We rent out and service transfer equipment for care homes, and we pay for every repair ourselves.
We want a manual stand-and-transfer aid: one carer helps a person up from a seat, then wheels them, standing on it, to bed, chair or toilet.

1. Volume: 300 a year for at least three years. Price aim: €1,500 each, tooling included.
2. Users weigh up to 100 kg. They pull themselves up with up to 500 N while their knees press forward with up to 600 N. A kick from a shoe can reach 300 N.
3. A user who lets go, or whose legs give way, must be held with full weight.
4. Users can barely lift their feet: no more than 30 mm to get on.
5. Whatever goes beneath a chair or bed may be 100 mm high at most, and must pass between a wheelchair's front wheels, 400 mm clear.
6. It must pass a doorway 800 mm clear. Length at most 850 mm, for small bathrooms. Height at most 1,050 mm, so that a seated person can reach over it.
7. One carer must be able to turn it nearly on the spot with a user aboard, and to hold and release it by foot.
8. Mass at most 20 kg, since our drivers lift it into vans.
9. It is used indoors on level floors and wiped with disinfectant several times a day. Any cloth that touches the user must come off for washing without tools.
10. Wheels, brakes and padding must be replaceable at the home with hand tools. Wheels and bearings should be of common types.
11. We expect a maker with general metal cutting, machining, welding, finishing, sewing and assembly, and with outside suppliers for castings, plastics, rubber, foam, plating and electrical work.

The designer's answer:

Positions are in mm: x across, y to the rear from the rear edge of the uprights, z up from the floor.

## What a 100 kg user does to the aid

- **Pulling up:** the hands pull 500 N rearward at z = 926. At the foot of the structure, z = 45, that is 500 × 0.881 = 440 N m. Knees and feet push back on the same aid, but I size for the pull alone.
- **Hanging in the support:** with each side sloping at 45 degrees, 981 / 2 / sin 45° gives about 700 N a side.
- **One heel:** 1,000 N at x = 54, over the rear axle.
- **Leaning on the chest:** 500 N down.

The carer supplies all the motion, so there are no motors and no cables.

## Low at the feet, high at the front

| Choice | Alternative | Why it loses |
|---|---|---|
| Footplate between the legs, level with their undersides: mat top at 21.5 | Plate on top of the legs | 45 + 4 + 0.5 + 2 = 51.5, over the 30 allowed |
| Small fixed wheels outside the legs at the rear | Braked casters under the legs | Seat at 105 plus a 30 leg makes 135, over the 100 allowed |
| Steel frame to knee height, one hollow moulding above | Tube frame all the way up, with covers | Joints and crevices where disinfectant and dirt collect |
| The same | Plastic alone | It would creep under the moment at its foot |
| Rotomoulded body | Injection-moulded halves | Every €90,000 of tooling adds €100 to each of 900 aids, and the halves need a seam |

Two 80 mm braked twin-wheel casters stand at the front, at x = ±264, y = -292, where there is height for them. The 60 mm rear wheels sit at y = 125, beside the heels. Because they don't swivel, the aid turns about a point close behind the user.

## Standing just ahead of the axle

An upright user bears at about y = 60. I take the aid as 16 kg, with its centre at an estimated y = -59. The braked casters then carry (981 × 65 + 157 × 184) / 417 = 222 N. A user who leans on the chest rest raises this to about 330 N. One caster could take all of that, as it is rated at 75 kg.

If the user's centre moves about 30 behind the axle, the casters lift. Rubber tips at the legs' ends, 5 to 6 above the floor, stop the aid after 1.5 degrees. The casters are then 11 up and the brakes hold nothing. Rising from a seat can do just that, and the aid could roll away under the user, so the rear wheels must get foot brakes too before release, with pedals that the carer still reaches while these wheels stand between a wheelchair's. Their room within 100 height and 400 width, and their mass, have to be worked out.

With the whole user on the tips, each leg sees 490 N × 0.412 m = 202 N m behind its post. The 30 × 20 × 3 tube has a modulus of about 1,750 mm³, so the stress is 115 MPa against a yield of 205. The front screw hole sees about the same. The screws that hold the body therefore go behind the post, where the moment has fallen.

All the weight on one heel loads the near wheel with 1,000 × 217 / 326 + 44 = 710 N. As the casters lift, an 18 kg aid makes that 754 N. The rating is 80 kg, or 785 N, which is too close: a stronger wheel of a common type must be found. The wheel runs on two 608 bearings on an 8 mm shoulder screw. Bending there is 754 × 14.5 / 50.3 = 217 MPa, low for class 12.9.

## Steel to the knees, nylon above

Two 40 × 20 × 2 posts stand on the legs inside the body. The pull gives each 220 N m, or 105 MPa at a modulus of about 2,090 mm³. Leaning back in the belt pulls its ends 1,140 N rearward and 660 N down in all: (1,140 × 0.671 + 660 × 0.047) / 2 = 398 N m a post, or 190 MPa. That is too near the yield of 205, so the knees' share must be worked out, or the wall thickened. Gussets carry a bent 25 mm square tube, the bow, from the posts to the casters.

No steel can be led into the closed U above the posts, so the U alone carries grip bar and belt. It is 140 deep in the direction of the pull, 27 thick and hollow, with a 5 mm wall. Polyethylene moulds more easily but is softer, and sway follows stiffness, so the body is nylon 6.

## Joining a moulding to a welded frame

A moulded wall varies from 4 to 6, and its holes can miss the frame's by 2. Four steel spacers, 11.5 long, set the distance between the knee bracket and an aluminium knee plate. The M8 screws clamp metal, not plastic. Rubber rings, 8 thick in a 6.5 gap, press the wall against the plate.

The knee plate lies in a bay between the posts, which takes the knees forward and leaves room for a closed foam cushion. The toe wall is 4 mm aluminium. As a simple beam it sees 300 × 244 / 4 / 213 = 86 MPa from a kick, under half its yield.

## A belt that comes off

Each end of the 40 mm webbing passes a slot, wraps the upright and is woven through a three-bar slide. Slides and buckle are rated at 5 kN against 700 N. Snap-in liners round the slots' edges and shut the hollow uprights. The hip pad slides on the strap, so it can be centred at any belt length.

## Pieces and how they are made

| Pieces | Material | Process and what it asks |
|---|---|---|
| Shell | PA6 | Rotomoulded: even wall, large radii; openings routed |
| Slot liners; leg sleeves | PA6; PP | Injection-moulded in small tools: draft |
| Legs, posts, bow | Stainless 304 tube | Sawn, drilled; bow bent twice |
| Gussets, knee bracket, footplate | Stainless 304 sheet, 4 | Laser-cut; one bend in the footplate |
| Cross bar | Stainless 304 flat, 30 × 5 | Sawn |
| Caster bosses, axle bushes, spacers | Stainless 304 bar | Turned |
| Toe wall; knee plate | Aluminium 5052-H32, 4; 5 | Laser-cut; wall bent and powder-coated |
| Leg tips; mat, wall buffers | EPDM | Compression-moulded; die-cut |
| Knee cushion; wing pads | Foam | Moulded; die-cut |
| Belt, hip pad | Webbing, cloth | Cut and sewn flat |

Casters, wheels, bearings, buckle, slides, tapes, tube plugs and fasteners are bought.

## Building and mending

1. Weld the frame in a jig and passivate it. Set its rivet nuts, then fit mat, toe wall and buffers.
2. Set the shell's rivet nuts and snap in its slot liners. Lower it 6 behind its place, so that it clears the buffers, and draw it forward.
3. Fit spacers, knee plate and screws, press on the cushion, then screw the shell to the legs from below.
4. Add wing pads, sleeves, tips, rear wheels, casters and belt.

A caster unscrews with a 19 mm spanner. A rear wheel comes off with a 4 mm key once its cap is out. The cushion peels off its hook-and-loop tape. Glued, mat and wing pads couldn't be changed at the home, so they lie on strong double-sided foam tape, 0.5 thick, the mat with its back primed, and are scraped off when worn.

## Against the brief

The model doesn't have three needed changes yet: its rear wheels still lack foot brakes, a higher rating and an axle further back.

| Need | Verdict |
|---|---|
| 1. Price | Not costed; to be done, with tooling, before release. Rotomoulding, laser-cut blanks, stock tube and bought wheels serve it |
| 2. Weight, pull, knees, kick | Rear wheels too near their rating, at 754 N against 785; posts, legs and toe wall met by calculation; welds, shell and knee joint to be tested |
| 3. Holding a falling user | Buckle and slides met; posts not shown, at 190 MPa against 205; webbing, seams and shell to be tested |
| 4. Step | Met: 21.5 |
| 5. Under furniture | Met without rear brakes: 86 high behind the wings, 343 wide over the wheels; with them and stronger wheels still to be worked out |
| 6. Doorway, length, height | Met: 700 and 733 with casters swung fully out and pedals lifted; 942 high |
| 7. Turning, foot brake | Two pedals fitted; holding missed once the casters lift; turning and holding force to be tested |
| 8. Mass | To be weighed: allowance 16 kg, but the pieces add up to nearer 18, and the rear brakes come on top |
| 9. Cleaning | Belt and hip pad come off without tools: met. Disinfectant resistance to be tested |
| 10. Repair | Met for wheels, brakes, belt, cushion, mat and wing pads; 608 bearings are a common type, and the stronger rear wheel still to be found must be one too; the foam tape's hold under shoes and disinfectant is to be tested |
| 11. Maker | Met but for bending, which isn't among the kinds of work listed: the maker must be asked whether it can bend bow, footplate and toe wall, or have them bent outside. Plastics, rubber and foam come from outside |

These weak spots are still open:

- Under a full pull, with knees and feet pushing back, the grip may sway about 12 while the nylon is dry and about 20 once it has taken up moisture. Both are estimates, to be tested, and the buyer must be asked how much is allowed.
- Nothing adjusts in height. A tall user's knees meet the cushion's lip and stand further back; how near the axle that brings the weight is to be worked out.
- The belt must be drawn up until the user leans on the chest rest, or the casters can lift. On the move even rear brakes are off, and the tight belt alone keeps the casters down, so the axle must go further back, by an amount to be worked out.
- The tips clear the floor by only 5, and facing up a slope unloads the brakes. The aid is for level floors.

design.py (build123d, millimetres) builds the pieces and their assembly, and ends with product, the parts list, where each made piece names the folder of its shop programs. Its other words: bodies: what moves as one, the first standing still; joins: how the copies of a body hold; joints: a tree, each at 0 in the pose drawn; holds_by: the pair that keeps a setting, or hand, or load; stops: copies that meet at the end of a range; rolls: how it runs on the floor; order: each copy with the way it comes from, and how far; show: about six seconds of the product at work; along: threaded on before the wire is fixed; bends: pressed aside as the other moves; carries: the load of its use; yearly: how many are made in a year; spec: the ratings, loads, sizes and flows of such a product; tools: tool points with their payload. Part 1 of 2:

FILE: design.py
"""Stand-and-transfer aid: a one-piece white shell over a welded frame, on two braked casters and two small wheels."""
import functools
import math

from build123d import *


# x is across, the casters are toward -y, and y = 0 is the rear edge of the uprights.
# ---------------------------------------------------------------- shell
WALL = 5  # of nylon, since the U alone carries the grip bar and the belt
RING_R, RING_THICK, RING_DEPTH, RING_Z, RING_EDGE = 265, 27, 140, 737, 12.5  # the U that carries the top rest
RING_RISE, RIM_LEAN = 7, 17  # the U's inside rises toward the user by this angle, and the foot of its rear rim stands this far forward
REST_Z, REST_SLOPE, REST_UNDER_Z, REST_UNDER_SLOPE = 915, 6, 830, 17  # top and underside at y = 0, and their rise to the front
REST_FRONT, REST_CORNER, REST_HEEL, REST_BLEND = -258, 92, 25, 28
OPENING_X, OPENING_REAR, OPENING_FRONT, OPENING_REAR_R, OPENING_FRONT_R = 190, -64, -222, 20, 50  # between chest rest and grip bar, plan
NOTCH_X, NOTCH_DEPTH = 40, 3  # flat in the middle of the grip bar
PANEL_X, PANEL_FRONT, PANEL_CORNER = 152, -132, 38
PANEL_BACK, KNEE_BLEND = -24, 11  # the user's side
BAY_SIDE, BAY_DRAFT = [(108, 100), (114, 560)], 1  # x and z of the side of the bay that takes the knees forward between the posts
BAY_ROOF, BAY_CORNER, BAY_BLEND, BAY_EDGE = 16, 16, 8, 6  # its roof rises by this angle from the foot of the U, and three radii
WING_IN, WING_LOW, COVER_IN, CHEEK_DRAFT = 129, 345, 111, 1  # the inner face of wing and leg cover at its front: upright above WING_LOW
EDGE, NECK_BLEND, CHEEK_FRONT, CHEEK_REAR, COVER_END, COVER_R = 9, 10, -46, 6, 214, 13
ARCH_TIP, ARCH_TOP, ARCH_SLOPE, ARCH_LOW, ARCH_LOW_SLOPE = -346, 150, 18, 106, 4  # top and lower edge at the tips, and their rise to the rear
ARCH_OUT, ARCH_IN, ARCH_FRONT, ARCH_BACK = 303, 222, -191, -99
ARCH_OUT_R, ARCH_IN_R, ARCH_TIP_R, ARCH_SWEEP, ARCH_EDGE, ARCH_LOW_EDGE, ARCH_BLEND = 128, 88, 32, 10, 18, 8, 36
LEG_TOP = 45
SHELL_NUT_AF, SHELL_NUT_HEAD, SHELL_NUT_RIM, SHELL_NUT_L, SHELL_NUT_THREAD = 9, 13, 1.5, 18, 6.5  # hexagonal M6 rivet nuts
COVER_LOW = LEG_TOP + SHELL_NUT_RIM  # the nuts' heads stand on the legs, so the screws clamp steel only
DRAIN_Y, DRAIN_D = -25, 6  # in the floor of each leg cover
# side view of leg cover and wing: y, z and corner radius
CHEEK_CORNERS = [(CHEEK_FRONT, 532), (CHEEK_FRONT, COVER_LOW, 14), (COVER_END, COVER_LOW, COVER_R), (COVER_END, 74, 14), (CHEEK_REAR, 100, 40),
                 (CHEEK_REAR, 262, 20), (114, 300, 50), (118, 478, 32), (52, 516, 40)]
SLOT_Y, SLOT_W, SLOT_LOW, SLOT_HIGH, SLOT_EDGE = -37.5, 7, 692, 803, 3  # for the belt
LINER_WALL, LINER_DRAFT, LINER_X = 4, 0.5, 249  # the slot lies across the mould's draw, so its wall is a liner that snaps in
LINER_FLANGE, LINER_FLANGE_T, LINER_FLANGE_R, LINER_NOSE = 3, 2, 1.5, 2.5  # its flange lies on the outer face, and its nose stands out inside
BARB_L, BARB_CATCH, BARB_PLAY, BARB_LAND = 30, 0.7, 0.4, 0.4  # a barb on each long side of the nose
SLOT_Z, LINER_L, LINER_W = (SLOT_LOW + SLOT_HIGH) / 2, SLOT_HIGH - SLOT_LOW + 2 * LINER_WALL, SLOT_W + 2 * LINER_WALL
CUT_L, CUT_W = LINER_L + 0.8, LINER_W + 0.4  # the routed seat of the liner
WINDOW_LIP, WINDOW_SIDE, WINDOW_NECK, WINDOW_STEP, WINDOW_HALF, WINDOW_R = 7, 146, 115, -57.5, 19, 8  # in the underside, for the frame
SHELL_SHIFT = 6  # the shell is lowered this far behind its place, and then drawn forward

# ---------------------------------------------------------------- frame
TUBE_WALL, LEG_WALL, TUBE_INSIDE_R = 2, 3, 1
TUBE_R, LEG_R = TUBE_WALL + TUBE_INSIDE_R, LEG_WALL + TUBE_INSIDE_R
LEG_X, LEG_W, LEG_H, LEG_FRONT, LEG_END = 132, 20, 30, -112, 347
LEG_LOW, LEG_Z, LEG_IN, LEG_OUT = LEG_TOP - LEG_H, LEG_TOP - LEG_H / 2, LEG_X - LEG_W / 2, LEG_X + LEG_W / 2
LEG_BOLTS, LEG_BOLT_L = (100, 170), 50  # y of the M6 screws that hold the leg covers, behind the legs' greatest bending
LEG_HOLE, LEG_WASHER = 9.5, 18  # the shell may sit 1.75 off these holes; wide washers spread the screws' 4 N m on the tube
POST_Y, POST_D, POST_TOP = -81, 40, 480  # the frame is 3 clear of the shell, also on its way in
BOW_SIDE, BOW_Y, BOW_Z, BOW_R, BOW_RUN_ON = 25, -148, 138, 90, 20  # the tube inside the arch
GUSSET_T, GUSSET_TOP, GUSSET_JAW, GUSSET_PLAY = 4, 190, 6, 0.5
CASTER_X, CASTER_Y, CASTER_H = 264, -292, 105
BOSS_D, BOSS_SPIGOT, BOSS_PROUD, BOSS_THREAD = 30, 18, 1.5, 24
BRACKET_T, BRACKET_END, BRACKET_LOW, BRACKET_TOP = 4, 135, 365, 475  # ahead of the knees
BRACKET_WINDOW = (100, 40, 12)  # width, height, corner radius
BUFFER_D, BUFFER_T, BUFFER_GAP = 37, 8, 6.5  # rubber rings press a wall of 4 to 6 against the knee plate
BUFFER_BORE = 22  # a spacer may sit 3 off its middle
POST_FRONT = POST_Y - POST_D / 2
BAY_Y = POST_FRONT + BUFFER_GAP + WALL  # the face of the shell that carries the knee plate
KNEE_BOLTS, KNEE_BOLT_L = [(x, z) for z in (385, 455) for x in (-84, 84)], 30  # M8
SPACER_D, SPACER_BORE, SPACER_HOLE, SPACER_LEAD = 16, 11.5, 16.5, 0.5  # the shell may sit 2 off the frame's holes
FOOT_T, FOOT_Z, FOOT_REAR, FOOT_CORNER = 4, LEG_LOW, 142, 3  # level with the legs' undersides, for room over the knees
RAMP_Y, RAMP_L, RAMP_ANGLE, RAMP_R = -129, 43, 20, 5  # its front is bent up to meet the toe wall
CROSS_W, CROSS_T, CROSS_X, CROSS_LAND = 30, 5, LEG_OUT - LEG_R, 4  # the bar under both legs and the heels, which stands out for the weld
MAT_T, MAT_MARGIN = 2, 5
BOND_T = 0.5  # double-sided tape under mat and wing pads, which can then be changed at the home
USER_Y = 60  # where the weight of a standing user bears
TOE_FRONT, TOE_R, TOE_LOW, TOE_TOP, TOE_END = -170, 18, 35, 115, POST_Y + 14
TOE_T, TOE_SCREW_L = 4, 16  # aluminium, thick enough for a kick
TOE_SCREWS = (65, 100)  # z
COVER_THREAD, COVER_SCREW_L, COVER_HOLE = 4, 12, 4.8  # M4 screws of toe wall and sleeves
COVER_NUT = (6, 9, 12, 5)  # their blind rivet nuts, with 90 degree heads: hole, head, length, plain neck
SLEEVE_W, SLEEVE_LOW, SLEEVE_TOP, SLEEVE_FRONT, SLEEVE_END = 34, 11.8, 56, 216, 295
SLEEVE_WALL, SLEEVE_DRAFT, SLEEVE_RIB, SLEEVE_PLAY, SLEEVE_SCREW = 2.5, 0.5, 1, 0.2, 228
TIP_W, TIP_LOW, TIP_TOP, TIP_L, TIP_DRAFT, TIP_GRIP = 34, 5, 55, 60, 1, 0.5

# ---------------------------------------------------------------- knee pads
PLATE_T, PLATE_X, PLATE_LOW, PLATE_ARC, PLATE_R, PLATE_HOLE = 5, 100, 325, RING_R + 12, 12, 9  # its upper edge runs along the bay's roof
CUSHION_X, CUSHION_LOW, CUSHION_R, CUSHION_EDGE = 107, 318, 26, 8
CUSHION_T, CUSHION_DRAFT, HOLLOW_X, HOLLOW_R, HOLLOW_DEPTH = 27, 2, 54, 130, 5
CUSHION_BACK = BAY_Y + PLATE_T
LIP_X, LIP_T, LIP_ARC, LIP_BACK, LIP_FACE, LIP_EDGE, LIP_BLEND = 90, 8, 232, -12, 2, 3, 12  # its lip lines the bay's roof and turns up over the U's rim
POCKET_D, POCKET_DEPTH = 19, 7  # blind, in its back, over the heads of the knee screws
TAPE_L, TAPE_W, TAPE_T, TAPE_Z, TAPE_PLAY = 130, 25, 1.5, (345, 440), 1  # two strips of hook-and-loop tape hold it on the plate
WING_PAD_T, WING_PAD = 4, [(-8, WING_LOW, 5), (102, WING_LOW, 20), (102, 444, 20), (24, 502, 5), (-8, 484, 5)]  # y, z and corner radius

# ---------------------------------------------------------------- rear wheels
AXLE_Y, WHEEL_D, WHEEL_W, WHEEL_TREAD = 125, 60, 16, 4.5
BUSH_D, BUSH_L, BUSH_NOSE, BUSH_FLANGE, BUSH_BORE_L = 14, 26, 12, 18, 10
BEARING_608, BEARING_GAP, BEARING_PRESS = (8, 22, 7), 2, 0.08  # bore, outside and width
HUB_X = LEG_OUT + 6.5  # inner face of the inner bearing
BEARINGS_W = 2 * BEARING_608[2] + BEARING_GAP
WHEEL_FACE = BEARINGS_W + 6.5
SHOULDER_L, AXLE_THREAD = 25, 6  # ISO 7379 shoulder screw 8 x 25, M6

# ---------------------------------------------------------------- casters: x is the way they trail, z = 0 the axle
CASTER_D, CASTER_W, CASTER_BODY_W, CASTER_TREAD, CASTER_TRAIL = 80, 73, 38, 5, 20
CASTER_SEAT = CASTER_H - CASTER_D / 2
STEM_D, STEM_PITCH, STEM_L, STEM_HEX, STEM_COLLAR, STEM_PIN = 12, 1.75, 20, 19, 10, 40  # M12 x 20 stem; its hexagon takes a common spanner
BEARING_6000 = (10, 26, 8)
CASTER_AXLE_D = 8
PEDAL_W, PEDAL_TREAD_W, PEDAL_PIVOT, PEDAL_LIFT = 28, 44, (27, 22), 22
LOCK_R, LOCK_ANGLE, LOCK_D, LOCK_TEETH, LOCK_DEPTH = 18, -20, 4, 12, 6  # the pin that drops between the wheels' teeth
CASTER_TURN = {"left": 131, "right": 188}

# ---------------------------------------------------------------- belt
WEB_W, WEB_T, WEB_GAP = 40, 1.5, 0.1
BELT_Y, BELT_Z = 57, 716  # the plane in which it hangs, and the height of its anchors
SLIDE_BAR, SLIDE_PITCH, SLIDE_L, SLIDE_R = 5, 10.5, 48, 3.5  # three-bar slides, between the middles of their bars
SLIDE_X, SLIDE_Y = 258, 6  # the bar next to the upright
ANCHOR_TAIL = 35  # spare webbing past each slide's fold
HANG_LEFT, HANG_RIGHT, SAG_R = 47, 43, 175  # how the belt falls away from its anchors
SOCKET_Z, SOCKET_L, SOCKET_W, SOCKET_T, SOCKET_BAR = 668, 30, 48, 13, 6  # height of its bar, and length from there
PLUG_W, PLUG_T, PLUG_NECK, PLUG_WINDOW, PLUG_END = 56, 4, 8, 12, 9  # a steel frame: the lengths of its cross bar, window and end bar
TONGUE_L, TONGUE_W = 20, 22
SLIDER_D, SLIDER_L, SLIDER_BITE = 7, 52, 0.1  # the knurled bar that slides in the plug's window and locks the strap
SLIDER_TRAVEL, SLIDER_NOTCH = 1, 45  # back from the nip, in two notches this far across
TAB_LAP = 50  # box-stitched, on both sides of the tab's fold, which adds 10
STOP_LAP = 20  # the strap's end is stitched back on itself, too thick to pass the slider
PAD_W, PAD_T, PAD_R, PAD_RIGHT, PAD_LEFT = 76, 5, 12, 12.5, 70
KEEPER_AT, KEEPER_FOOT, KEEPER_RAMP, KEEPER_ROOM = 40, 11, 80, 8.5  # the pad slides on three loops, which let the strap's stop through
TAIL_LEFT = 80  # the strap's spare end lies behind the pad, in the loops


def tan(degrees):
    return math.tan(math.radians(degrees))


def sin(degrees):
    return math.sin(math.radians(degrees))


def cos(degrees):
    return math.cos(math.radians(degrees))


UP, DOWN = (Align.CENTER, Align.CENTER, Align.MIN), (Align.CENTER, Align.CENTER, Align.MAX)


def outline(corners):
    """A face through corners (u, v) or (u, v, radius)."""
    with BuildSketch(mode=Mode.PRIVATE) as sketch:
        Polygon(*[corner[:2] for corner in corners], align=None)
        for u, v, *radius in corners:
            if radius:
                fillet(sketch.vertices().sort_by_distance((u, v, 0))[0], radius[0])
    face = sketch.sketch.face()
    return face if face.normal_at().Z > 0 else -face


def both_sides(half):
    """The corners of a half at +u, and their mirror images."""
    return half + [(-u, *rest) for u, *rest in reversed(half)]


def tube_section(width, height, wall=TUBE_WALL):
    with BuildSketch(mode=Mode.PRIVATE) as section:
        RectangleRounded(width, height, TUBE_INSIDE_R + wall)
        RectangleRounded(width - 2 * wall, height - 2 * wall, TUBE_INSIDE_R, mode=Mode.SUBTRACT)
    return section.sketch


def rivet_nut_hole(wall):
    """The tool that drills and countersinks a wall from z = 0 upward."""
    bore, head, *_ = COVER_NUT
    return turned_part([(0, -1), (head / 2 + 1, -1), (bore / 2, (head - bore) / 2), (bore / 2, wall + 3), (0, wall + 3)])


def edge_at(builder, *point):
    return min(builder.edges(), key=lambda edge: edge.distance_to(point))


def turned_part(corners):
    """A solid turned about z from corners (r, z) or (r, z, radius)."""
    with BuildPart() as part:
        with BuildSketch(Plane.XZ):
            add(outline(corners))
        revolve(axis=Axis.Z)
    return part.part


# ================================================================ shell
def rest_z(y):
    return REST_Z - y * tan(REST_SLOPE)


def rest_under_z(y):
    return REST_UNDER_Z - y * tan(REST_UNDER_SLOPE)


def arch_z(y):
    return ARCH_TOP + (y - ARCH_TIP) * tan(ARCH_SLOPE)


def arch_under_z(y):
    return ARCH_LOW + (y - ARCH_TIP) * tan(ARCH_LOW_SLOPE)


def ring_centre_z(y):
    """The height at which the U's inside turns from round to straight."""
    return RING_Z + (y + RING_DEPTH - RING_EDGE) * tan(RING_RISE)


def roof_r(y):
    """The bay's roof is a cone about the U's axis."""
    return RING_R - (y - BAY_Y) * tan(BAY_ROOF)


def u_band(head):
    """The half at +x of the U and its uprights."""
    foot = (-RIM_LEAN, RING_Z - RING_R)
    with BuildPart(mode=Mode.PRIVATE) as band:
        with BuildSketch(Plane.YZ):
            with BuildLine():
                Polyline(foot, (-RING_DEPTH, RING_Z - RING_R), (-RING_DEPTH, head), (0, head), (0, RING_Z))
                TangentArc((0, RING_Z), foot, tangent=(0, -1))
            make_face()
        extrude(amount=RING_R)
        with BuildSketch(Plane.XZ):
            with Locations((0, RING_Z + 100)):
                SlotCenterToCenter(200, 2 * RING_R, rotation=90)
        extrude(amount=RING_DEPTH, mode=Mode.INTERSECT)
        with BuildSketch(Plane((0, RING_EDGE - RING_DEPTH, RING_Z), x_dir=(1, 0, 0), z_dir=(0, -cos(RING_RISE), -sin(RING_RISE)))):
            with Locations((0, 100)):
                SlotCenterToCenter(200, 2 * (RING_R - RING_THICK), rotation=90)
        extrude(amount=2 * RING_DEPTH, both=True, mode=Mode.SUBTRACT)
    return band.part


def upper_loop():
    """The half at +x of the U with its uprights, the chest rest, the arm rests and the grip bar."""
    inner = RING_R - RING_THICK
    nose, head, upright = REST_FRONT - 20, rest_under_z(-RING_DEPTH) + 8, RING_Z + 50
    with BuildPart(mode=Mode.PRIVATE) as loop:
        with BuildSketch(Plane.YZ):
            add(outline([(0, REST_UNDER_Z), (0, REST_Z, REST_HEEL), (nose, rest_z(nose)), (nose, rest_under_z(nose))]))
        extrude(amount=RING_R)
        with BuildSketch():
            add(outline([(-50, 50), (-50, REST_FRONT), (RING_R, REST_FRONT, REST_CORNER), (RING_R, 50)]))
        extrude(amount=1000, mode=Mode.INTERSECT)
        add(u_band(head))
        fillet(edge_at(loop, inner, -RING_DEPTH, upright), RING_EDGE)
        fillet(edge_at(loop, inner, -RING_DEPTH / 2, rest_under_z(-RING_DEPTH / 2)), REST_BLEND)
        fillet([edge_at(loop, x, y, upright) for x, y in ((RING_R, -RING_DEPTH), (RING_R, 0), (inner, 0))], RING_EDGE)
        with BuildSketch(Plane.XY.offset(upright)):
            add(outline([(-50, OPENING_REAR), (-50, OPENING_FRONT), (OPENING_X, OPENING_FRONT, OPENING_FRONT_R), (OPENING_X, OPENING_REAR, OPENING_REAR_R)]))
        extrude(amount=200, mode=Mode.SUBTRACT)
        fillet([edge_at(loop, 50, OPENING_REAR, z) for z in (rest_z(OPENING_REAR), rest_under_z(OPENING_REAR))], RING_EDGE)
        with BuildSketch(Plane.XY.offset(upright)):
            add(outline([(-50, nose), (NOTCH_X + 8, nose), (NOTCH_X, REST_FRONT + NOTCH_DEPTH, 2), (-50, REST_FRONT + NOTCH_DEPTH)]))
        extrude(amount=200, mode=Mode.SUBTRACT)
    return loop.part


def arch():
    """The half at +x of the arch over the casters."""
    toe, heel, root = ARCH_TIP - 50, ARCH_BACK + 30, PANEL_X - PANEL_CORNER
    shoulder = ARCH_BACK - (ARCH_OUT - root) * tan(ARCH_SWEEP)
    with BuildPart(mode=Mode.PRIVATE) as arm:
        with BuildSketch():
            add(outline([(-50, ARCH_BACK), (-50, ARCH_FRONT), (ARCH_IN, ARCH_FRONT, ARCH_IN_R), (ARCH_IN, ARCH_TIP, ARCH_TIP_R),
                         (ARCH_OUT, ARCH_TIP, ARCH_TIP_R), (ARCH_OUT, shoulder, ARCH_OUT_R), (root, ARCH_BACK, 60)]))
        extrude(amount=300)
        with BuildSketch(Plane.YZ):
            add(outline([(toe, arch_under_z(toe)), (heel, arch_under_z(heel)), (heel, arch_z(heel)), (toe, arch_z(toe))]))
        extrude(amount=400, mode=Mode.INTERSECT)
        fillet(edge_at(arm, 50, ARCH_FRONT, arch_z(ARCH_FRONT)), ARCH_EDGE)
        fillet(edge_at(arm, 50, ARCH_FRONT, arch_under_z(ARCH_FRONT)), ARCH_LOW_EDGE)
    return arm.part


def lower_body():
    """The half at +x of the knee panel with its wing, leg cover and arch."""
    inner, ahead, top, shin = (WING_IN + COVER_IN) / 2, PANEL_FRONT - 20, 560, 200
    with BuildPart(mode=Mode.PRIVATE) as panel:
        with BuildSketch(Plane.YZ):
            add(outline([(ahead, arch_under_z(ahead)), (PANEL_BACK, arch_under_z(PANEL_BACK), KNEE_BLEND), (PANEL_BACK, top), (ahead, top)]))
        extrude(amount=PANEL_X)
        with BuildSketch():
            add(outline([(-50, 50), (-50, PANEL_FRONT), (PANEL_X, PANEL_FRONT, PANEL_CORNER), (PANEL_X, 50)]))
        extrude(amount=top, mode=Mode.INTERSECT)
    with BuildPart(mode=Mode.PRIVATE) as body:
        with BuildSketch(Plane.YZ):
            add(outline(CHEEK_CORNERS))
        extrude(amount=PANEL_X)
        with BuildSketch(Plane.XZ.offset(-CHEEK_FRONT)):  # the bay for the legs, which widens toward the user
            with BuildLine():
                Polyline((COVER_IN, LEG_TOP), (-50, LEG_TOP), (-50, top), (WING_IN, top), (WING_IN, WING_LOW))
                TangentArc((WING_IN, WING_LOW), (COVER_IN, LEG_TOP), tangent=(0, -1))
            make_face()
        extrude(amount=2 * COVER_END, dir=(tan(CHEEK_DRAFT), 1, 0), mode=Mode.SUBTRACT)
        fillet(edge_at(body, inner, CHEEK_REAR, shin), EDGE)
        add(panel.part)
        fillet(edge_at(body, inner, PANEL_BACK, shin), KNEE_BLEND)
        fillet(edge_at(body, PANEL_X, CHEEK_REAR, shin), EDGE)
        add(arch())
        fillet(edge_at(body, 50, PANEL_FRONT, arch_z(PANEL_FRONT)), ARCH_BLEND)
        with BuildSketch(Plane.XZ.offset(RIM_LEAN + 2.5)):  # the saddle in which the U lies
            with Locations((0, RING_Z)):
                Circle(RING_R - RING_THICK / 2)
        extrude(amount=200, mode=Mode.SUBTRACT)
    return body.part


def knee_bay():
    """The half at +x of the room for shins and knees, in the panel's back and under the U."""
    (low_x, low), (top_x, top) = BAY_SIDE
    ahead, behind = BAY_Y - 20, BAY_Y + 130
    with BuildPart(mode=Mode.PRIVATE) as bay:
        with BuildSketch(Plane.XZ.offset(-BAY_Y)):
            add(outline([(-30, low), *BAY_SIDE, (-30, top)]))
        extrude(amount=100, dir=(tan(BAY_DRAFT), 1, 0))
        with Locations(Location((0, ahead, RING_Z), (-90, 0, 45))):
            Cone(roof_r(ahead), roof_r(behind), behind - ahead, align=UP, mode=Mode.SUBTRACT)
        fillet(edge_at(bay, top_x, BAY_Y + 40, RING_Z - math.sqrt(roof_r(BAY_Y + 40) ** 2 - top_x ** 2)), BAY_CORNER)
        fillet(edge_at(bay, (low_x + top_x) / 2, BAY_Y, (low + top) / 2), BAY_BLEND)
    return bay.part


def bay_mouth(body, depth=0):
    """The edge that runs round the bay, or that one so deep in the wall."""
    return edge_at(body, BAY_SIDE[1][0] - 1 + depth, PANEL_BACK - depth, WING_LOW + 40)


@functools.cache
def shell_skin():
    """The half at +x of the whole moulding, solid, before the bay's mouth is rounded."""
    with BuildPart(mode=Mode.PRIVATE) as skin:
        add(lower_body())
        add(upper_loop())
        fillet(edge_at(skin, 20, PANEL_FRONT, RING_Z - RING_R), NECK_BLEND)
        add(knee_bay(), mode=Mode.SUBTRACT)
    return skin.part


# The window is square to the top rest, on which the moulding lies while it is routed.
WINDOW_PLANE = Plane((0, 0, arch_under_z(0)), x_dir=(1, 0, 0), z_dir=(0, sin(REST_SLOPE), cos(REST_SLOPE)))


def window_outline():
    """The way in for bow, posts and knee bracket, in WINDOW_PLANE."""
    front, inside, outside = CASTER_Y - BOW_RUN_ON - SHELL_SHIFT - 6, CASTER_X - WINDOW_HALF, CASTER_X + WINDOW_HALF
    half = [(inside, BOW_Y - WINDOW_HALF - SHELL_SHIFT, BOW_R - WINDOW_HALF), (inside, front, 10), (outside, front, 10),
            (outside, BOW_Y + WINDOW_HALF, BOW_R + WINDOW_HALF), (WINDOW_SIDE, BOW_Y + WINDOW_HALF, WINDOW_R), (WINDOW_SIDE, WINDOW_STEP, WINDOW_R),
            (WINDOW_NECK, WINDOW_STEP, WINDOW_R), (WINDOW_NECK, BAY_Y - WINDOW_LIP, BAY_BLEND + WINDOW_LIP)]
    return outline(both_sides([(x, WINDOW_PLANE.to_local_coords(Vector(0, y, arch_under_z(y))).Y, radius) for x, y, radius in half]))


def make_shell():
    """Its datum is the top rest, which lies level in the piece and slopes in the product."""
    with BuildPart(mode=Mode.PRIVATE) as window:
        with BuildSketch(WINDOW_PLANE):
            add(window_outline())
        extrude(amount=100, both=True)
        with BuildSketch(Plane.YZ):
            add(outline([(y, arch_under_z(y) + rise) for y, rise in ((ARCH_TIP, -5), (0, -5), (0, 12), (ARCH_TIP, 12))]))
        extrude(amount=ARCH_OUT, both=True, mode=Mode.INTERSECT)
    with BuildPart(mode=Mode.PRIVATE) as half:
        add(shell_skin())
        offset(amount=-WALL, openings=half.faces().filter_by_position(Axis.X, -0.01, 0.01))
        fillet(bay_mouth(half), BAY_EDGE)
        fillet(bay_mouth(half, WALL), BAY_EDGE / 2)  # the powder gathers behind this edge
        add(window.part, mode=Mode.SUBTRACT)
        with BuildSketch(Plane.YZ.offset(RING_R + 1)):
            with Locations((SLOT_Y, SLOT_Z)):
                SlotOverall(CUT_L, CUT_W, rotation=90)
        extrude(amount=-RING_THICK - 10, mode=Mode.SUBTRACT)
        with BuildSketch(Plane.XZ.offset(-BAY_Y - 1)):
            with Locations(*[place for place in KNEE_BOLTS if place[0] > 0]):
                Circle(SPACER_HOLE / 2)
        extrude(amount=WALL + 2, mode=Mode.SUBTRACT)
        with BuildSketch(Plane.XY.offset(COVER_LOW - 1)):
            with Locations(*[(LEG_X, y) for y in LEG_BOLTS]):
                RegularPolygon(SHELL_NUT_AF / 2, 6, major_radius=False)
            with Locations((LEG_X, DRAIN_Y)):
                Circle(DRAIN_D / 2)
        extrude(amount=WALL + 2, mode=Mode.SUBTRACT)
    with BuildPart() as shell:
        add(half.part, rotation=(REST_SLOPE, 0, 0))
        mirror(about=Plane.YZ)
    return shell.part


LINER_SEAT, LINER_TIP = RING_R - LINER_X, RING_R - RING_THICK - LINER_NOSE - LINER_X
BARB_FROM, BARB_FACE = ring_centre_z(SLOT_Y + CUT_W / 2) - RING_Z, LINER_TIP + LINER_NOSE - BARB_PLAY


def within_the_u(radius, centre_z=RING_Z):
    """All that lies inside a face of the upright, as the liner lies."""
    with BuildPart(mode=Mode.PRIVATE) as inside:
        with BuildSketch(Plane.XZ):
            with Locations((centre_z - RING_Z + RING_R, -LINER_X)):
                SlotCenterToCenter(2 * RING_R, 2 * radius)
        extrude(amount=RING_DEPTH, both=True)
    return inside.part


def make_slot_liner():
    """It shuts the hollow upright and gives the webbing round edges. It is pushed in from outside up to its flange; its long sides give,
    and their barbs snap out over the upright's inner face. x is up from the U's centre; z is outward from the waist of its slot."""
    middle, reach, nose_r = SLOT_Z - RING_Z, CUT_W / 2 + BARB_CATCH, RING_R - RING_THICK - LINER_NOSE
    root = LINER_W / 2 - (LINER_SEAT - LINER_TIP) * tan(LINER_DRAFT)
    seat, face, nose = within_the_u(RING_R), within_the_u(RING_R + LINER_FLANGE_T), within_the_u(nose_r, ring_centre_z(SLOT_Y))
    with BuildPart() as liner:
        with BuildSketch():
            with Locations((middle, 0)):
                SlotOverall(LINER_L + 2 * LINER_FLANGE, LINER_W + 2 * LINER_FLANGE)
        extrude(amount=RING_THICK)
        add(seat, mode=Mode.SUBTRACT)
        with BuildSketch(Plane.XY.offset(LINER_SEAT + 1)):
            with Locations((middle, 0)):
                SlotOverall(LINER_L, LINER_W)
        extrude(amount=-2 * RING_THICK, taper=LINER_DRAFT)
        add(face, mode=Mode.INTERSECT)
        add(nose, mode=Mode.SUBTRACT)
        with BuildSketch():
            with Locations((middle, 0)):
                SlotOverall(SLOT_HIGH - SLOT_LOW, SLOT_W)
        extrude(amount=RING_THICK, both=True, taper=-LINER_DRAFT, mode=Mode.SUBTRACT)
        fillet([edge_at(liner, BARB_FROM + BARB_L / 2, SLOT_W / 2, z) for z in (LINER_SEAT + LINER_FLANGE_T, LINER_TIP)], SLOT_EDGE)
        fillet(edge_at(liner, BARB_FROM + BARB_L / 2, LINER_W / 2 + LINER_FLANGE, LINER_SEAT + LINER_FLANGE_T), LINER_FLANGE_R)
        with BuildSketch(Plane.YZ.offset(BARB_FROM)):
            for side in (-1, 1):
                add(outline([(side * y, z) for y, z in ((root - 1, BARB_FACE), (reach, BARB_FACE), (reach, BARB_FACE - BARB_LAND), (root - 0.1, LINER_TIP + 0.1))]))
        extrude(amount=BARB_L)
    return liner.part


# ================================================================ frame
def make_leg():
    """Along y; its origin is on its middle line at y = 0."""
    nut_hole = rivet_nut_hole(LEG_WALL)
    with BuildPart() as leg:
        with BuildSketch(Plane.XZ.offset(-LEG_END)):
            add(tube_section(LEG_W, LEG_H, LEG_WALL))
        extrude(amount=LEG_END - LEG_FRONT)
        with Locations((0, AXLE_Y, 0)):
            Cylinder(BUSH_D / 2, LEG_W, rotation=(0, 90, 0), mode=Mode.SUBTRACT)
        with Locations(*[(0, y, 0) for y in LEG_BOLTS]):
            Cylinder(LEG_HOLE / 2, LEG_H, mode=Mode.SUBTRACT)
        with Locations((0, SLEEVE_SCREW, -LEG_H / 2)):
            add(nut_hole, mode=Mode.SUBTRACT)
    return leg.part


def make_post():
    nut_hole = rivet_nut_hole(TUBE_WALL)
    with BuildPart() as post:
        with BuildSketch():
            add(tube_section(LEG_W, POST_D))
        extrude(amount=POST_TOP - LEG_TOP)
        with Locations(*[(-LEG_W / 2, 0, z - LEG_TOP) for z in TOE_SCREWS]):
            add(nut_hole, rotation=(0, 90, 0), mode=Mode.SUBTRACT)
    return post.part


BOW_END = CASTER_Y - BOW_RUN_ON - BOW_Y


def make_bow():
    """The square tube that carries the casters; its origin is the middle of its back."""
    with BuildPart() as bow:
        with BuildLine():
            FilletPolyline((-CASTER_X, BOW_END), (-CASTER_X, 0), (CASTER_X, 0), (CASTER_X, BOW_END), radius=BOW_R)
        with BuildSketch(Plane((-CASTER_X, BOW_END, 0), x_dir=(1, 0, 0), z_dir=(0, 1, 0))):
            add(tube_section(BOW_SIDE, BOW_SIDE))
        sweep()
        with Locations(*[(side * CASTER_X, CASTER_Y - BOW_Y, 0) for side in (-1, 1)]):
            Cylinder(BOSS_SPIGOT / 2, BOW_SIDE, mode=Mode.SUBTRACT)
    return bow.part


def gusset_outline():
    """Its mouth takes the bow on three sides."""
    back, front, high = BOW_Y + BOW_SIDE / 2, BOW_Y - BOW_SIDE / 2 + 6, BOW_Z + BOW_SIDE / 2
    under = high - BOW_SIDE - GUSSET_PLAY
    return outline([(POST_Y + 12, under - GUSSET_JAW, 3), (POST_Y + 12, GUSSET_TOP, 3), (POST_FRONT - 10, GUSSET_TOP, 10), (front, high + 14, 5),
                    (front, high), (back, high, 1), (back, under, 1), (front, under), (front, under - GUSSET_JAW, 3)])


def make_gusset():
    with BuildPart() as gusset:
        with BuildSketch():
            add(gusset_outline())
        extrude(amount=GUSSET_T)
    return gusset.part


BOSS_SHOULDER = BOW_Z - BOW_SIDE / 2 - CASTER_H
BOSS_L = BOSS_SHOULDER + BOW_SIDE + BOSS_PROUD
BOSS_FIT, BOSS_CHAMFER, BOSS_LEAD = BOSS_SPIGOT - 0.2, 1, 0.5


def make_caster_boss():
    """Its underside is the caster's seat, tapped M12; the tap drill runs through."""
    body, spigot, tapped, core, c = BOSS_D / 2, BOSS_FIT / 2, STEM_D / 2, 10.2 / 2, BOSS_CHAMFER
    return turned_part([(tapped + BOSS_LEAD, 0), (body - c, 0), (body, c), (body, BOSS_SHOULDER), (spigot, BOSS_SHOULDER), (spigot, BOSS_L - c),
                        (spigot - c, BOSS_L), (core, BOSS_L), (core, BOSS_THREAD), (tapped, BOSS_THREAD), (tapped, BOSS_LEAD)])


BUSH_FIT, BUSH_BORE = BUSH_D - 0.2, 8.1
BUSH_SHOULDER, BUSH_NOSE_L, BUSH_LEAD, BUSH_CHAMFER = HUB_X - LEG_OUT, 1, 0.3, 0.5


def make_axle_bush():
    """z = 0 is the nose, which bears on the bearing's inner ring only. The bore guides the axle screw's shoulder; M6 beyond it."""
    bore, tapped, nose, flange, body = BUSH_BORE / 2, AXLE_THREAD / 2, BUSH_NOSE / 2, BUSH_FLANGE / 2, BUSH_FIT / 2
    return turned_part([(bore, -BUSH_LEAD), (bore + BUSH_LEAD, 0), (nose, 0), (nose, -BUSH_NOSE_L), (flange, -BUSH_NOSE_L), (flange, -BUSH_SHOULDER),
                        (body, -BUSH_SHOULDER), (body, BUSH_CHAMFER - BUSH_L), (body - BUSH_CHAMFER, -BUSH_L), (tapped, -BUSH_L), (tapped, -BUSH_BORE_L),
                        (bore, -BUSH_BORE_L)])


BRACKET_HOLE = 10.6  # takes the weld nut's pilot


def bracket_outline():
    with BuildSketch(mode=Mode.PRIVATE) as sketch:
        with Locations((0, (BRACKET_LOW + BRACKET_TOP) / 2)):
            RectangleRounded(2 * BRACKET_END, BRACKET_TOP - BRACKET_LOW, 3)
            RectangleRounded(*BRACKET_WINDOW, mode=Mode.SUBTRACT)
    return sketch.sketch.face()


def make_knee_bracket():
    """A plate across the posts' front faces, which lie at z = 0; it backs the knee plate."""
    with BuildPart() as bracket:
        with BuildSketch():
            add(bracket_outline())
            with Locations(*KNEE_BOLTS):
                Circle(BRACKET_HOLE / 2, mode=Mode.SUBTRACT)
        extrude(amount=BRACKET_T)
    return bracket.part


def make_cross_bar():
    with BuildPart() as bar:
        Box(2 * CROSS_X, CROSS_W, CROSS_T)
    return bar.part


# half width, thickness, inside radius, level and ramp (each from the corner of the underside), radius of the ramp's corners
FOOT = (LEG_IN, FOOT_T, RAMP_R, FOOT_REAR - RAMP_Y, RAMP_L, TOE_R)
TAPE_SHIFT, MAT_SHIFT = [height * tan(RAMP_ANGLE / 2) for height in (FOOT_T, FOOT_T + BOND_T)]
MAT_TAPE, MAT = [(LEG_IN - MAT_MARGIN, thick, radius, FOOT_REAR - RAMP_Y - shift - 1, RAMP_L - shift - MAT_MARGIN, TOE_R - MAT_MARGIN)
                 for thick, radius, shift in ((BOND_T, RAMP_R - BOND_T, TAPE_SHIFT), (MAT_T, RAMP_R - BOND_T - MAT_T, MAT_SHIFT))]


def ramped_sheet(half, thick, radius, level, ramp, corner):
    """Level toward +y and bent up toward -y; its origin is the corner of its underside."""
    way = Vector(-cos(RAMP_ANGLE), sin(RAMP_ANGLE))
    under = way * ramp
    over = under + way.rotate(Axis.Z, -90) * thick
    with BuildPart() as sheet:
        with BuildSketch(Plane.YZ):
            add(outline([(level, 0), (0, 0, radius + thick), (under.X, under.Y), (over.X, over.Y), (thick * tan(RAMP_ANGLE / 2), thick, radius), (level, thick)]))
        extrude(amount=half, both=True)
        fillet([edge_at(sheet, side * half, (under.X + over.X) / 2, (under.Y + over.Y) / 2) for side in (-1, 1)], corner)
        fillet([edge_at(sheet, side * half, level, thick / 2) for side in (-1, 1)], FOOT_CORNER)
    return sheet.part


def make_footplate():
    return ramped_sheet(*FOOT)


def make_mat():
    return ramped_sheet(*MAT)


def make_mat_tape():
    return ramped_sheet(*MAT_TAPE)


def make_toe_wall():
    with BuildPart() as wall:
        with BuildSketch():
            add(outline(both_sides([(LEG_IN, TOE_FRONT, TOE_R), (LEG_IN, TOE_END)])))
            add(outline(both_sides([(LEG_IN - TOE_T, TOE_FRONT + TOE_T, TOE_R - TOE_T), (LEG_IN - TOE_T, TOE_END)])), mode=Mode.SUBTRACT)
        extrude(amount=TOE_TOP - TOE_LOW)
        with Locations(*[(0, POST_Y, z - TOE_LOW) for z in TOE_SCREWS]):
            Cylinder(COVER_HOLE / 2, 2 * LEG_X, rotation=(0, 90, 0), mode=Mode.SUBTRACT)
    return wall.part


def leg_cover_section(width, low, top, inset=0):
    """Round the leg's middle line, with y up."""
    return outline(both_sides([(width / 2 - inset, low - LEG_Z + inset, 5 - inset), (width / 2 - inset, top - LEG_Z - inset, 10 - inset)]))


SLEEVE_L, SLEEVE_SCREW_AT = SLEEVE_END - SLEEVE_FRONT, SLEEVE_END - SLEEVE_SCREW


def sleeve_moulding():
    """Along z from its open rear end. Its screw draws the floor up against the leg, and ribs centre it."""
    reach, rib = SLEEVE_PLAY + SLEEVE_L * tan(SLEEVE_DRAFT), 10  # from the leg to the ribs at the open end; the ribs run into the wall
    with BuildPart() as sleeve:
        with BuildSketch():
            add(leg_cover_section(SLEEVE_W, SLEEVE_LOW, SLEEVE_TOP))
        extrude(amount=SLEEVE_L, taper=SLEEVE_DRAFT)
        fillet(sleeve.edges().group_by(Axis.Z)[-1], 1.5)
        with BuildSketch():
            add(leg_cover_section(SLEEVE_W, SLEEVE_LOW, SLEEVE_TOP, SLEEVE_WALL))
            with GridLocations(LEG_W + 2 * reach + rib, LEG_H / 2, 2, 2):
                Rectangle(rib, SLEEVE_RIB, mode=Mode.SUBTRACT)
            with Locations((0, LEG_H / 2 + SLEEVE_PLAY + reach + rib / 2)):
                Rectangle(SLEEVE_RIB, rib, mode=Mode.SUBTRACT)
        extrude(amount=SLEEVE_L - SLEEVE_WALL, taper=SLEEVE_DRAFT, mode=Mode.SUBTRACT)
        with BuildSketch(Plane.XY.offset(SLEEVE_L)):
            with Locations((0, SLEEVE_PLAY)):
                RectangleRounded(LEG_W + 2 * SLEEVE_PLAY, LEG_H + 2 * SLEEVE_PLAY, LEG_R)
        extrude(amount=-SLEEVE_WALL, mode=Mode.SUBTRACT)
    return sleeve.part


def make_leg_sleeve():
    with BuildPart() as sleeve:
        add(sleeve_moulding())
        with Locations((0, 0, SLEEVE_SCREW_AT)):
            Cylinder(COVER_HOLE / 2, LEG_H, rotation=(90, 0, 0), align=UP, mode=Mode.SUBTRACT)
    return sleeve.part


def make_leg_tip():
    """A rubber cap along z from its mouth. Its sole, toward -y, meets the floor if the aid tips back."""
    with BuildPart() as tip:
        with BuildSketch():
            add(leg_cover_section(TIP_W, TIP_LOW, TIP_TOP))
        extrude(amount=TIP_L, taper=TIP_DRAFT)
        fillet(tip.edges().group_by(Axis.Z)[-1], 3.5)
        with BuildSketch():
            RectangleRounded(LEG_W - 2 * TIP_GRIP, LEG_H - 2 * TIP_GRIP, LEG_R - TIP_GRIP)
        extrude(amount=LEG_END - SLEEVE_END, mode=Mode.SUBTRACT)
    return tip.part


# ================================================================ knee pads
def under_the_u(half, low, arc, corner):
    """A face in the front view whose upper edge is an arc about the U's centre."""
    with BuildSketch(mode=Mode.PRIVATE) as sketch:
        add(outline(both_sides([(half, low), (half, RING_Z)])))
        with Locations((0, RING_Z)):
            Circle(arc, mode=Mode.SUBTRACT)
        fillet(sketch.vertices().filter_by(lambda vertex: abs(vertex.X) > half - 1), corner)
    return sketch.sketch.face()


def make_knee_plate():
    """It backs the knee panel right up to the U, and takes the pull on the shell to the knee screws; z = 0 is its back."""
    with BuildPart() as plate:
        with BuildSketch():
            add(under_the_u(PLATE_X, PLATE_LOW, PLATE_ARC, PLATE_R))
            with Locations(*KNEE_BOLTS):
                Circle(PLATE_HOLE / 2, mode=Mode.SUBTRACT)
        extrude(amount=PLATE_T)
    return plate.part


def rim_room():
    """What the bay's roof and the U's rim take out of the cushion's back, along the U's axis."""
    back = LIP_BACK - CUSHION_BACK
    return turned_part([(0, -5), (roof_r(CUSHION_BACK - 5), -5), (roof_r(LIP_BACK), back, BAY_EDGE), (0, back)])


def cushion_lip():
    """A band about the U's axis, with a blend at its root and drafted ends."""
    root, face = CUSHION_T - HOLLOW_DEPTH - 1, LIP_FACE - CUSHION_BACK
    under = [roof_r(y) + LIP_T / cos(BAY_ROOF) for y in (CUSHION_BACK + root, LIP_FACE)]
    band = turned_part([(LIP_ARC - 3, 1), (under[0] + LIP_BLEND, 1), (under[0] + LIP_BLEND, root), (under[0], root, LIP_BLEND), (under[1], face, 8), (LIP_ARC, face, 6)])
    with BuildPart(mode=Mode.PRIVATE) as lip:
        with BuildSketch():
            with Locations((0, RING_Z - RING_R)):
                Rectangle(2 * LIP_X, RING_R)
        extrude(amount=face + 5, taper=CUSHION_DRAFT)
        with Locations((0, RING_Z, 0)):
            add(band, mode=Mode.INTERSECT)
        fillet([edge_at(lip, side * LIP_X, RING_Z - math.sqrt(LIP_ARC ** 2 - LIP_X ** 2) - 8, face) for side in (-1, 1)], LIP_EDGE)
    return lip.part


def make_knee_cushion():
    """Self-skinning foam with a closed face, a hollow for each knee and a lip over the U's rim; z = 0 is its back. It pulls off for cleaning."""
    rim, lip = rim_room(), cushion_lip()
    with BuildPart() as cushion:
        with BuildSketch():
            add(under_the_u(CUSHION_X, CUSHION_LOW, roof_r(CUSHION_BACK + CUSHION_T) - 2, CUSHION_R))
        extrude(amount=CUSHION_T, taper=CUSHION_DRAFT)
        fillet(cushion.edges().group_by(Axis.Z)[-1], CUSHION_EDGE)
        with Locations(*[(side * HOLLOW_X, CUSHION_LOW, CUSHION_T - HOLLOW_DEPTH + HOLLOW_R) for side in (-1, 1)]):
            Cylinder(HOLLOW_R, RING_Z, rotation=(90, 0, 0), mode=Mode.SUBTRACT)
        add(lip)
        with Locations((0, RING_Z, 0)):
            add(rim, mode=Mode.SUBTRACT)
        with BuildSketch():
            with Locations(*KNEE_BOLTS):
                Circle(POCKET_D / 2)
        extrude(amount=POCKET_DEPTH, taper=CUSHION_DRAFT, mode=Mode.SUBTRACT)
        with BuildSketch():
            with Locations(*[(0, z) for z in TAPE_Z]):
                RectangleRounded(TAPE_L + 2 * TAPE_PLAY, TAPE_W + 2 * TAPE_PLAY, TAPE_PLAY)
        extrude(amount=2 * TAPE_T, taper=CUSHION_DRAFT, mode=Mode.SUBTRACT)
    return cushion.part


def tape():
    with BuildPart() as strip_of_tape:
        Box(TAPE_L, TAPE_W, TAPE_T, align=UP)
    return strip_of_tape.part


def make_hook_tape():
    return tape()


def make_loop_tape():
    return tape()


def wing_layer(thick):
    with BuildPart() as layer:
        with BuildSketch():
            add(outline(WING_PAD))
        extrude(amount=thick)
    return layer.part


def make_wing_pad():
    return wing_layer(WING_PAD_T)


def make_wing_tape():
    return wing_layer(BOND_T)


def ring_part(bore, outside, length):
    with BuildPart() as ring:
        Cylinder(outside / 2, length, align=UP)
        Cylinder(bore / 2, length, align=UP, mode=Mode.SUBTRACT)
    return ring.part


WALL_SPACER = (SPACER_BORE, SPACER_D, WALL + BUFFER_GAP)  # bore, outside, length
BEARING_SPACER = (BUSH_BORE, BUSH_NOSE, BEARING_GAP)


def make_wall_spacer():  # takes the screw's clamping load past the plastic, and goes in with its chamfer first
    bore, outside, length = WALL_SPACER
    return turned_part([(bore / 2, 0), (outside / 2, 0), (outside / 2, length - SPACER_LEAD), (outside / 2 - SPACER_LEAD, length), (bore / 2, length)])


def make_wall_buffer():  # drawn at its free thickness
    return ring_part(BUFFER_BORE, BUFFER_D, BUFFER_T)


def make_bearing_spacer():
    return ring_part(*BEARING_SPACER)


# ================================================================ belt
# A strip of webbing is a list of steps: a run (length), or a bend (angle, inside radius, skew of its line).
# It starts at the origin along +x, with its width along y; a positive angle bends it toward +z.
def run(length):
    return (length,)


def bend(angle, radius, skew=0):
    return (angle, radius, skew)


def advance(step, thick=WEB_T, share=1):
    if len(step) == 1:
        return Pos(step[0] * share, 0, 0)
    angle, mid, skew = step[0] * share, step[1] + thick / 2, step[2]
    line, centre = Vector(sin(skew), cos(skew), 0), Vector(0, 0, math.copysign(mid, step[0]))
    return Pos(centre + line * mid * math.radians(abs(angle)) * tan(skew)) * Location((0, 0, 0), line, -angle) * Pos(-centre)


def walked(steps):
    return functools.reduce(lambda place, step: place * advance(step), steps, Location())


def strip(steps, width=WEB_W, thick=WEB_T):
    def section(place, skew):
        corners = [(v * width / 2 * tan(skew), v * width / 2, w * thick / 2) for v, w in ((-1, -1), (1, -1), (1, 1), (-1, 1))]
        return place * Wire.make_polygon(corners)

    skews = [0, *[step[2] if len(step) > 1 else None for step in steps], 0]
    place = Location()
    with BuildPart() as band:
        for k, step in enumerate(steps):
            if len(step) == 1:
                add(Solid.make_loft([section(place, skews[k]), section(place * advance(step), skews[k + 2])], ruled=True))
            elif step[2]:
                add(Solid.make_loft([section(place * advance(step, thick, n / 8), step[2]) for n in range(9)]))
            else:
                pivot = Axis((0, 0, math.copysign(step[1] + thick / 2, step[0])), (0, -math.copysign(1, step[0]), 0))
                add(place * Solid.revolve(Face(section(Location(), 0)), abs(step[0]), pivot))
            place = place * advance(step, thick)
    return band.part


def back_along(steps, offset):
    """The steps of a second layer that runs the other way, so far toward +z of the first."""
    return [step if len(step) == 1 else bend(-step[0], step[1] - offset * math.copysign(1, step[0]), -step[2]) for step in reversed(steps)]


EYE_CLOSE, EYE_NECK_R, LAYER = 25, 3, WEB_T + WEB_GAP
SLIDE_EYE, SOCKET_EYE = [(bar + WEB_T) / 2 + WEB_GAP for bar in (SLIDE_BAR, SOCKET_BAR)]  # radii to the middle of the webbing


def eye(side, radius, lap):
    """Round a bar and back onto the strip."""
    drop = radius * (1 + cos(EYE_CLOSE)) - WEB_T - WEB_GAP - (EYE_NECK_R + WEB_T / 2) * (1 - cos(EYE_CLOSE))
    return [bend(side * (180 + EYE_CLOSE), radius - WEB_T / 2), run(drop / sin(EYE_CLOSE)), bend(-side * EYE_CLOSE, EYE_NECK_R), run(lap)]


def round_about(first, posts, last, side):
    """The steps that wind round posts in plan, from heading first to heading last, mirrored if side is -1.
    A post is x, y and the radius to the middle of the webbing, which is negative where it turns clockwise."""
    headings, runs = [first], []
    for (x0, y0, r0), (x1, y1, r1) in zip(posts, posts[1:]):
        apart = math.hypot(x1 - x0, y1 - y0)
        headings.append(math.degrees(math.atan2(y1 - y0, x1 - x0) - math.asin((r1 - r0) / apart)))
        runs.append([run(math.sqrt(apart ** 2 - (r1 - r0) ** 2))])
    steps = []
    for (*_, radius), before, after, straight in zip(posts, headings, [*headings[1:], last], [*runs, []]):
        way = math.copysign(1, radius)
        steps += [bend(-side * way * (way * (after - before) % 360), abs(radius) - WEB_T / 2), *straight]
    return steps


def slide_place(side, slope):
    """On the slide's first bar, with x along the webbing's way from the upright and y along the bars."""
    heading = Vector(-side * cos(slope), sin(slope), 0)
    return Plane((side * SLIDE_X, SLIDE_Y, BELT_Z), x_dir=heading, z_dir=heading.cross(Vector(0, 0, 1))).location

def anchor(side, slope):
    """One end of the belt, which is woven through its slide, passes the slot, and is woven back. The pull pinches its tail on the last bar.
    Gives the place where it leaves the slide, the steps from the tail's tip to there, and those that fold it over until it falls inward at slope."""
    inner = math.sqrt((RING_R - RING_THICK) ** 2 - (ring_centre_z(-RING_EDGE) - BELT_Z + WEB_W / 2) ** 2)
    nose = math.sqrt((RING_R - RING_THICK - LINER_NOSE) ** 2 - (ring_centre_z(SLOT_Y) - BELT_Z + WEB_W / 2) ** 2)
    outer, flange, rear = RING_R, RING_R + LINER_FLANGE_T, SLOT_Y + SLOT_W / 2
    near, far, skin = SLIDE_EYE, SLIDE_EYE + LAYER, WEB_T / 2
    one, two, three = [(SLIDE_X - k * SLIDE_PITCH * cos(slope), SLIDE_Y + k * SLIDE_PITCH * sin(slope)) for k in range(3)]
    posts = [(*three, -near), (*two, far), (*one, -near),
             (inner + RING_EDGE, -RING_EDGE, RING_EDGE + skin), (nose + SLOT_EDGE, rear + SLOT_EDGE, SLOT_EDGE + skin),
             (flange - SLOT_EDGE, rear + SLOT_EDGE, SLOT_EDGE + skin),
             (flange - LINER_FLANGE_R, rear + LINER_WALL + LINER_FLANGE - LINER_FLANGE_R, LINER_FLANGE_R + skin), (outer - RING_EDGE, -RING_EDGE, RING_EDGE + skin),
             (*one, far), (*two, -near), (*three, far)]
    start = slide_place(side, slope) * Pos(2 * SLIDE_PITCH, 0, side * far)
    fold = bend(math.degrees(math.acos(-sin(slope) ** 2)), WEB_T + LAYER, -math.degrees(math.atan(1 / sin(slope))))
    hang = [run((BELT_Y - (start * advance(fold)).position.Y) / sin(slope)), fold]
    return start, [*back_along([*hang, run(ANCHOR_TAIL)], -side * LAYER), *round_about(-slope, posts, 180 - slope, side)], hang


# buckle tab: from the right anchor, folded straight down, to the socket, and back on itself through the fold
RIGHT_START, RIGHT_LEAD, RIGHT_FOLD = anchor(1, 90)
TAB_FALL = [*RIGHT_FOLD, run((RIGHT_START * walked(RIGHT_FOLD)).position.Z - SOCKET_Z)]
TAB_EYE = eye(1, SOCKET_EYE, TAB_FALL[-1][0] + walked(eye(1, SOCKET_EYE, 0)).position.X)
TAB_STEPS = [*RIGHT_LEAD, *TAB_FALL, *TAB_EYE, *back_along([run(TAB_LAP - TAB_EYE[-1][0]), RIGHT_FOLD[-1]], LAYER)]
TAB_PLACE = RIGHT_START * walked(RIGHT_LEAD).inverse()
BUCKLE_PLACE = RIGHT_START * walked(TAB_FALL) * Pos(0, 0, SOCKET_EYE) * Rot(0, HANG_RIGHT - 90, 0)  # on the socket's bar, x down the belt, z toward the user

# the strap goes over and round the slider, and up between it and the plug's end bar: the harder it pulls, the tighter it is nipped
SLIDER_EYE = (SLIDER_D + WEB_T) / 2 - SLIDER_BITE
END_EYE = SLIDER_EYE - LAYER
NIP = math.degrees(math.atan2(SLIDER_EYE + END_EYE, WEB_T))
NIP_SPAN = math.hypot(SLIDER_EYE + END_EYE, WEB_T)  # from the slider's axis to that of the end bar's nose
NIP_STEPS = [bend(180 + NIP, SLIDER_EYE - WEB_T / 2), run(WEB_T), bend(-NIP, END_EYE - WEB_T / 2)]
WINDOW_FROM = SOCKET_L + PLUG_NECK
END_NOSE = WINDOW_FROM + PLUG_WINDOW + PLUG_T / 2
SLIDER_AT = END_NOSE - NIP_SPAN

# strap: from the left anchor through the sag to the buckle's plug, and back under itself; its spare end lets the belt out by about 425
LEFT_START, LEFT_LEAD, LEFT_FOLD = anchor(-1, HANG_LEFT)
SAG = bend(-HANG_LEFT - HANG_RIGHT, SAG_R)
SAG_SHORT = (BUCKLE_PLACE * Pos(SLIDER_AT, 0, SLIDER_EYE)).position - (LEFT_START * walked([*LEFT_FOLD, SAG])).position
LEFT_RUN = (SAG_SHORT.X * sin(HANG_RIGHT) - SAG_SHORT.Z * cos(HANG_RIGHT)) / sin(HANG_LEFT + HANG_RIGHT)
RIGHT_RUN = (SAG_SHORT.X * sin(HANG_LEFT) + SAG_SHORT.Z * cos(HANG_LEFT)) / sin(HANG_LEFT + HANG_RIGHT)
SPARE_STEPS = [*NIP_STEPS, *back_along([run(TAIL_LEFT), SAG, run(RIGHT_RUN - NIP_SPAN)], LAYER), *eye(-1, 1.5 * WEB_T, STOP_LAP)]
STRAP_STEPS = [*LEFT_LEAD, *LEFT_FOLD, run(LEFT_RUN), SAG, run(RIGHT_RUN), *SPARE_STEPS]
STRAP_PLACE = LEFT_START * walked(LEFT_LEAD).inverse()
PAD_STEPS = [run(PAD_LEFT), bend(SAG[0], SAG_R - PAD_T), run(PAD_RIGHT)]
PAD_PLACE = LEFT_START * walked([*LEFT_FOLD, run(LEFT_RUN - PAD_LEFT)]) * Pos(0, 0, -(WEB_T + PAD_T) / 2)

# keepers: three loops across the pad's back, evenly spaced, round both layers of the strap. They are sewn to the pad alone,
# so that it slides to the middle of the hips at any length of the belt
KEEPER_RISE = [bend(KEEPER_RAMP, WEB_T), run((KEEPER_ROOM - 3 * WEB_T * (1 - cos(KEEPER_RAMP))) / sin(KEEPER_RAMP)), bend(-KEEPER_RAMP, WEB_T)]
KEEPER_STEPS = [run(KEEPER_FOOT), *KEEPER_RISE, run(WEB_W + 1), *KEEPER_RISE[::-1], run(KEEPER_FOOT)]
SAG_L = math.radians(-SAG[0]) * SAG_R
KEEPER_PITCH = (PAD_LEFT + SAG_L + PAD_RIGHT) / 2 - KEEPER_AT


def keeper_place(along):
    """So far from the pad's left end."""
    steps = [run(LEFT_RUN - PAD_LEFT + min(along, PAD_LEFT)), bend(SAG[0] * max(along - PAD_LEFT, 0) / SAG_L, SAG_R)]
    return LEFT_START * walked([*LEFT_FOLD, *steps]) * Rot(0, 0, 90) * Pos(-walked(KEEPER_STEPS).position.X / 2, 0, 0)


def make_buckle_tab():
    return strip(TAB_STEPS)


def make_strap():
    return strip(STRAP_STEPS)


def make_strap_keeper():
    return strip(KEEPER_STEPS)


def make_belt_pad():
    """Quilted spacer cloth; with its keepers it is a sleeve on the strap."""
    end = functools.reduce(lambda place, step: place * advance(step, PAD_T), PAD_STEPS, Location())
    with BuildPart() as pad:
        add(strip(PAD_STEPS, PAD_W, PAD_T))
        fillet([edge_at(pad, *(place * Pos(0, side * PAD_W / 2, 0)).position) for place in (Location(), end) for side in (-1, 1)], PAD_R)
    return pad.part


def make_anchor_slide():
    """Its origin is the middle of its first bar."""
    with BuildPart() as slide:
        with BuildSketch(mode=Mode.PRIVATE) as frame:
            with Locations((SLIDE_PITCH, 0)):
                RectangleRounded(2 * SLIDE_PITCH, SLIDE_L, SLIDE_R)
        with BuildSketch(Plane.XZ):
            Circle(SLIDE_BAR / 2)
        sweep(path=frame.wire())
        with Locations((SLIDE_PITCH, 0, 0)):
            Cylinder(SLIDE_BAR / 2 - 0.02, SLIDE_L, rotation=(90, 0, 0))
    return slide.part


def make_buckle_socket():
    """Along x from its strap bar."""
    # a steel frame and latch under a black cover, drawn as one
    heel = SOCKET_BAR / 2 + 2
    with BuildPart() as socket:
        with BuildSketch(Plane.XZ):
            add(outline([(-heel, -heel, 4), (SOCKET_L, -SOCKET_T / 2, 1), (SOCKET_L, SOCKET_T / 2, 1), (-heel, heel, 4)]))
        extrude(amount=SOCKET_W / 2, both=True)
        chamfer(socket.faces().filter_by(Axis.Y).edges(), 0.8)
        Box(2 * SOCKET_EYE + WEB_T + 2, WEB_W + 2, SOCKET_T, mode=Mode.SUBTRACT)
        Cylinder(SOCKET_BAR / 2, WEB_W + 2, rotation=(90, 0, 0))
        with Locations((SOCKET_L, 0, 0)):
            Box(2 * TONGUE_L + 1, TONGUE_W + 0.4, PLUG_T + 0.4, mode=Mode.SUBTRACT)
        with BuildSketch(Plane.XY.offset(-heel)):  # release button, away from the user
            with Locations((SOCKET_L - 12, 0)):
                RectangleRounded(14, 24, 4)
        extrude(amount=-2)
    return socket.part


def make_buckle_plug():
    """A hardened plate: the tongue, and a window for the slider. Its origin is the socket's."""
    end = WINDOW_FROM + PLUG_WINDOW + PLUG_END
    with BuildPart() as plug:
        with BuildSketch():
            half = [(SOCKET_L - TONGUE_L, TONGUE_W / 2, 5), (SOCKET_L, TONGUE_W / 2), (SOCKET_L, PLUG_W / 2, 3), (end, PLUG_W / 2, 3)]
            add(outline(half + [(x, -y, *radius) for x, y, *radius in reversed(half)]))
            with Locations((SOCKET_L - TONGUE_L / 2, 0)):  # for the latch
                RectangleRounded(8, 10, 1.5, mode=Mode.SUBTRACT)
            with Locations((SLIDER_AT, 0)):
                Rectangle(SLIDER_D + 2 * SLIDER_TRAVEL, SLIDER_NOTCH, mode=Mode.SUBTRACT)
        extrude(amount=PLUG_T / 2, both=True)
        with BuildSketch(Plane.XZ):
            add(outline([(WINDOW_FROM, -PLUG_T), (END_NOSE, -PLUG_T), (END_NOSE, PLUG_T), (WINDOW_FROM, PLUG_T)]))
            with Locations((END_NOSE, 0)):
                Circle(PLUG_T / 2, mode=Mode.SUBTRACT)
        extrude(amount=WEB_W / 2 + 1, both=True, mode=Mode.SUBTRACT)
    return plug.part
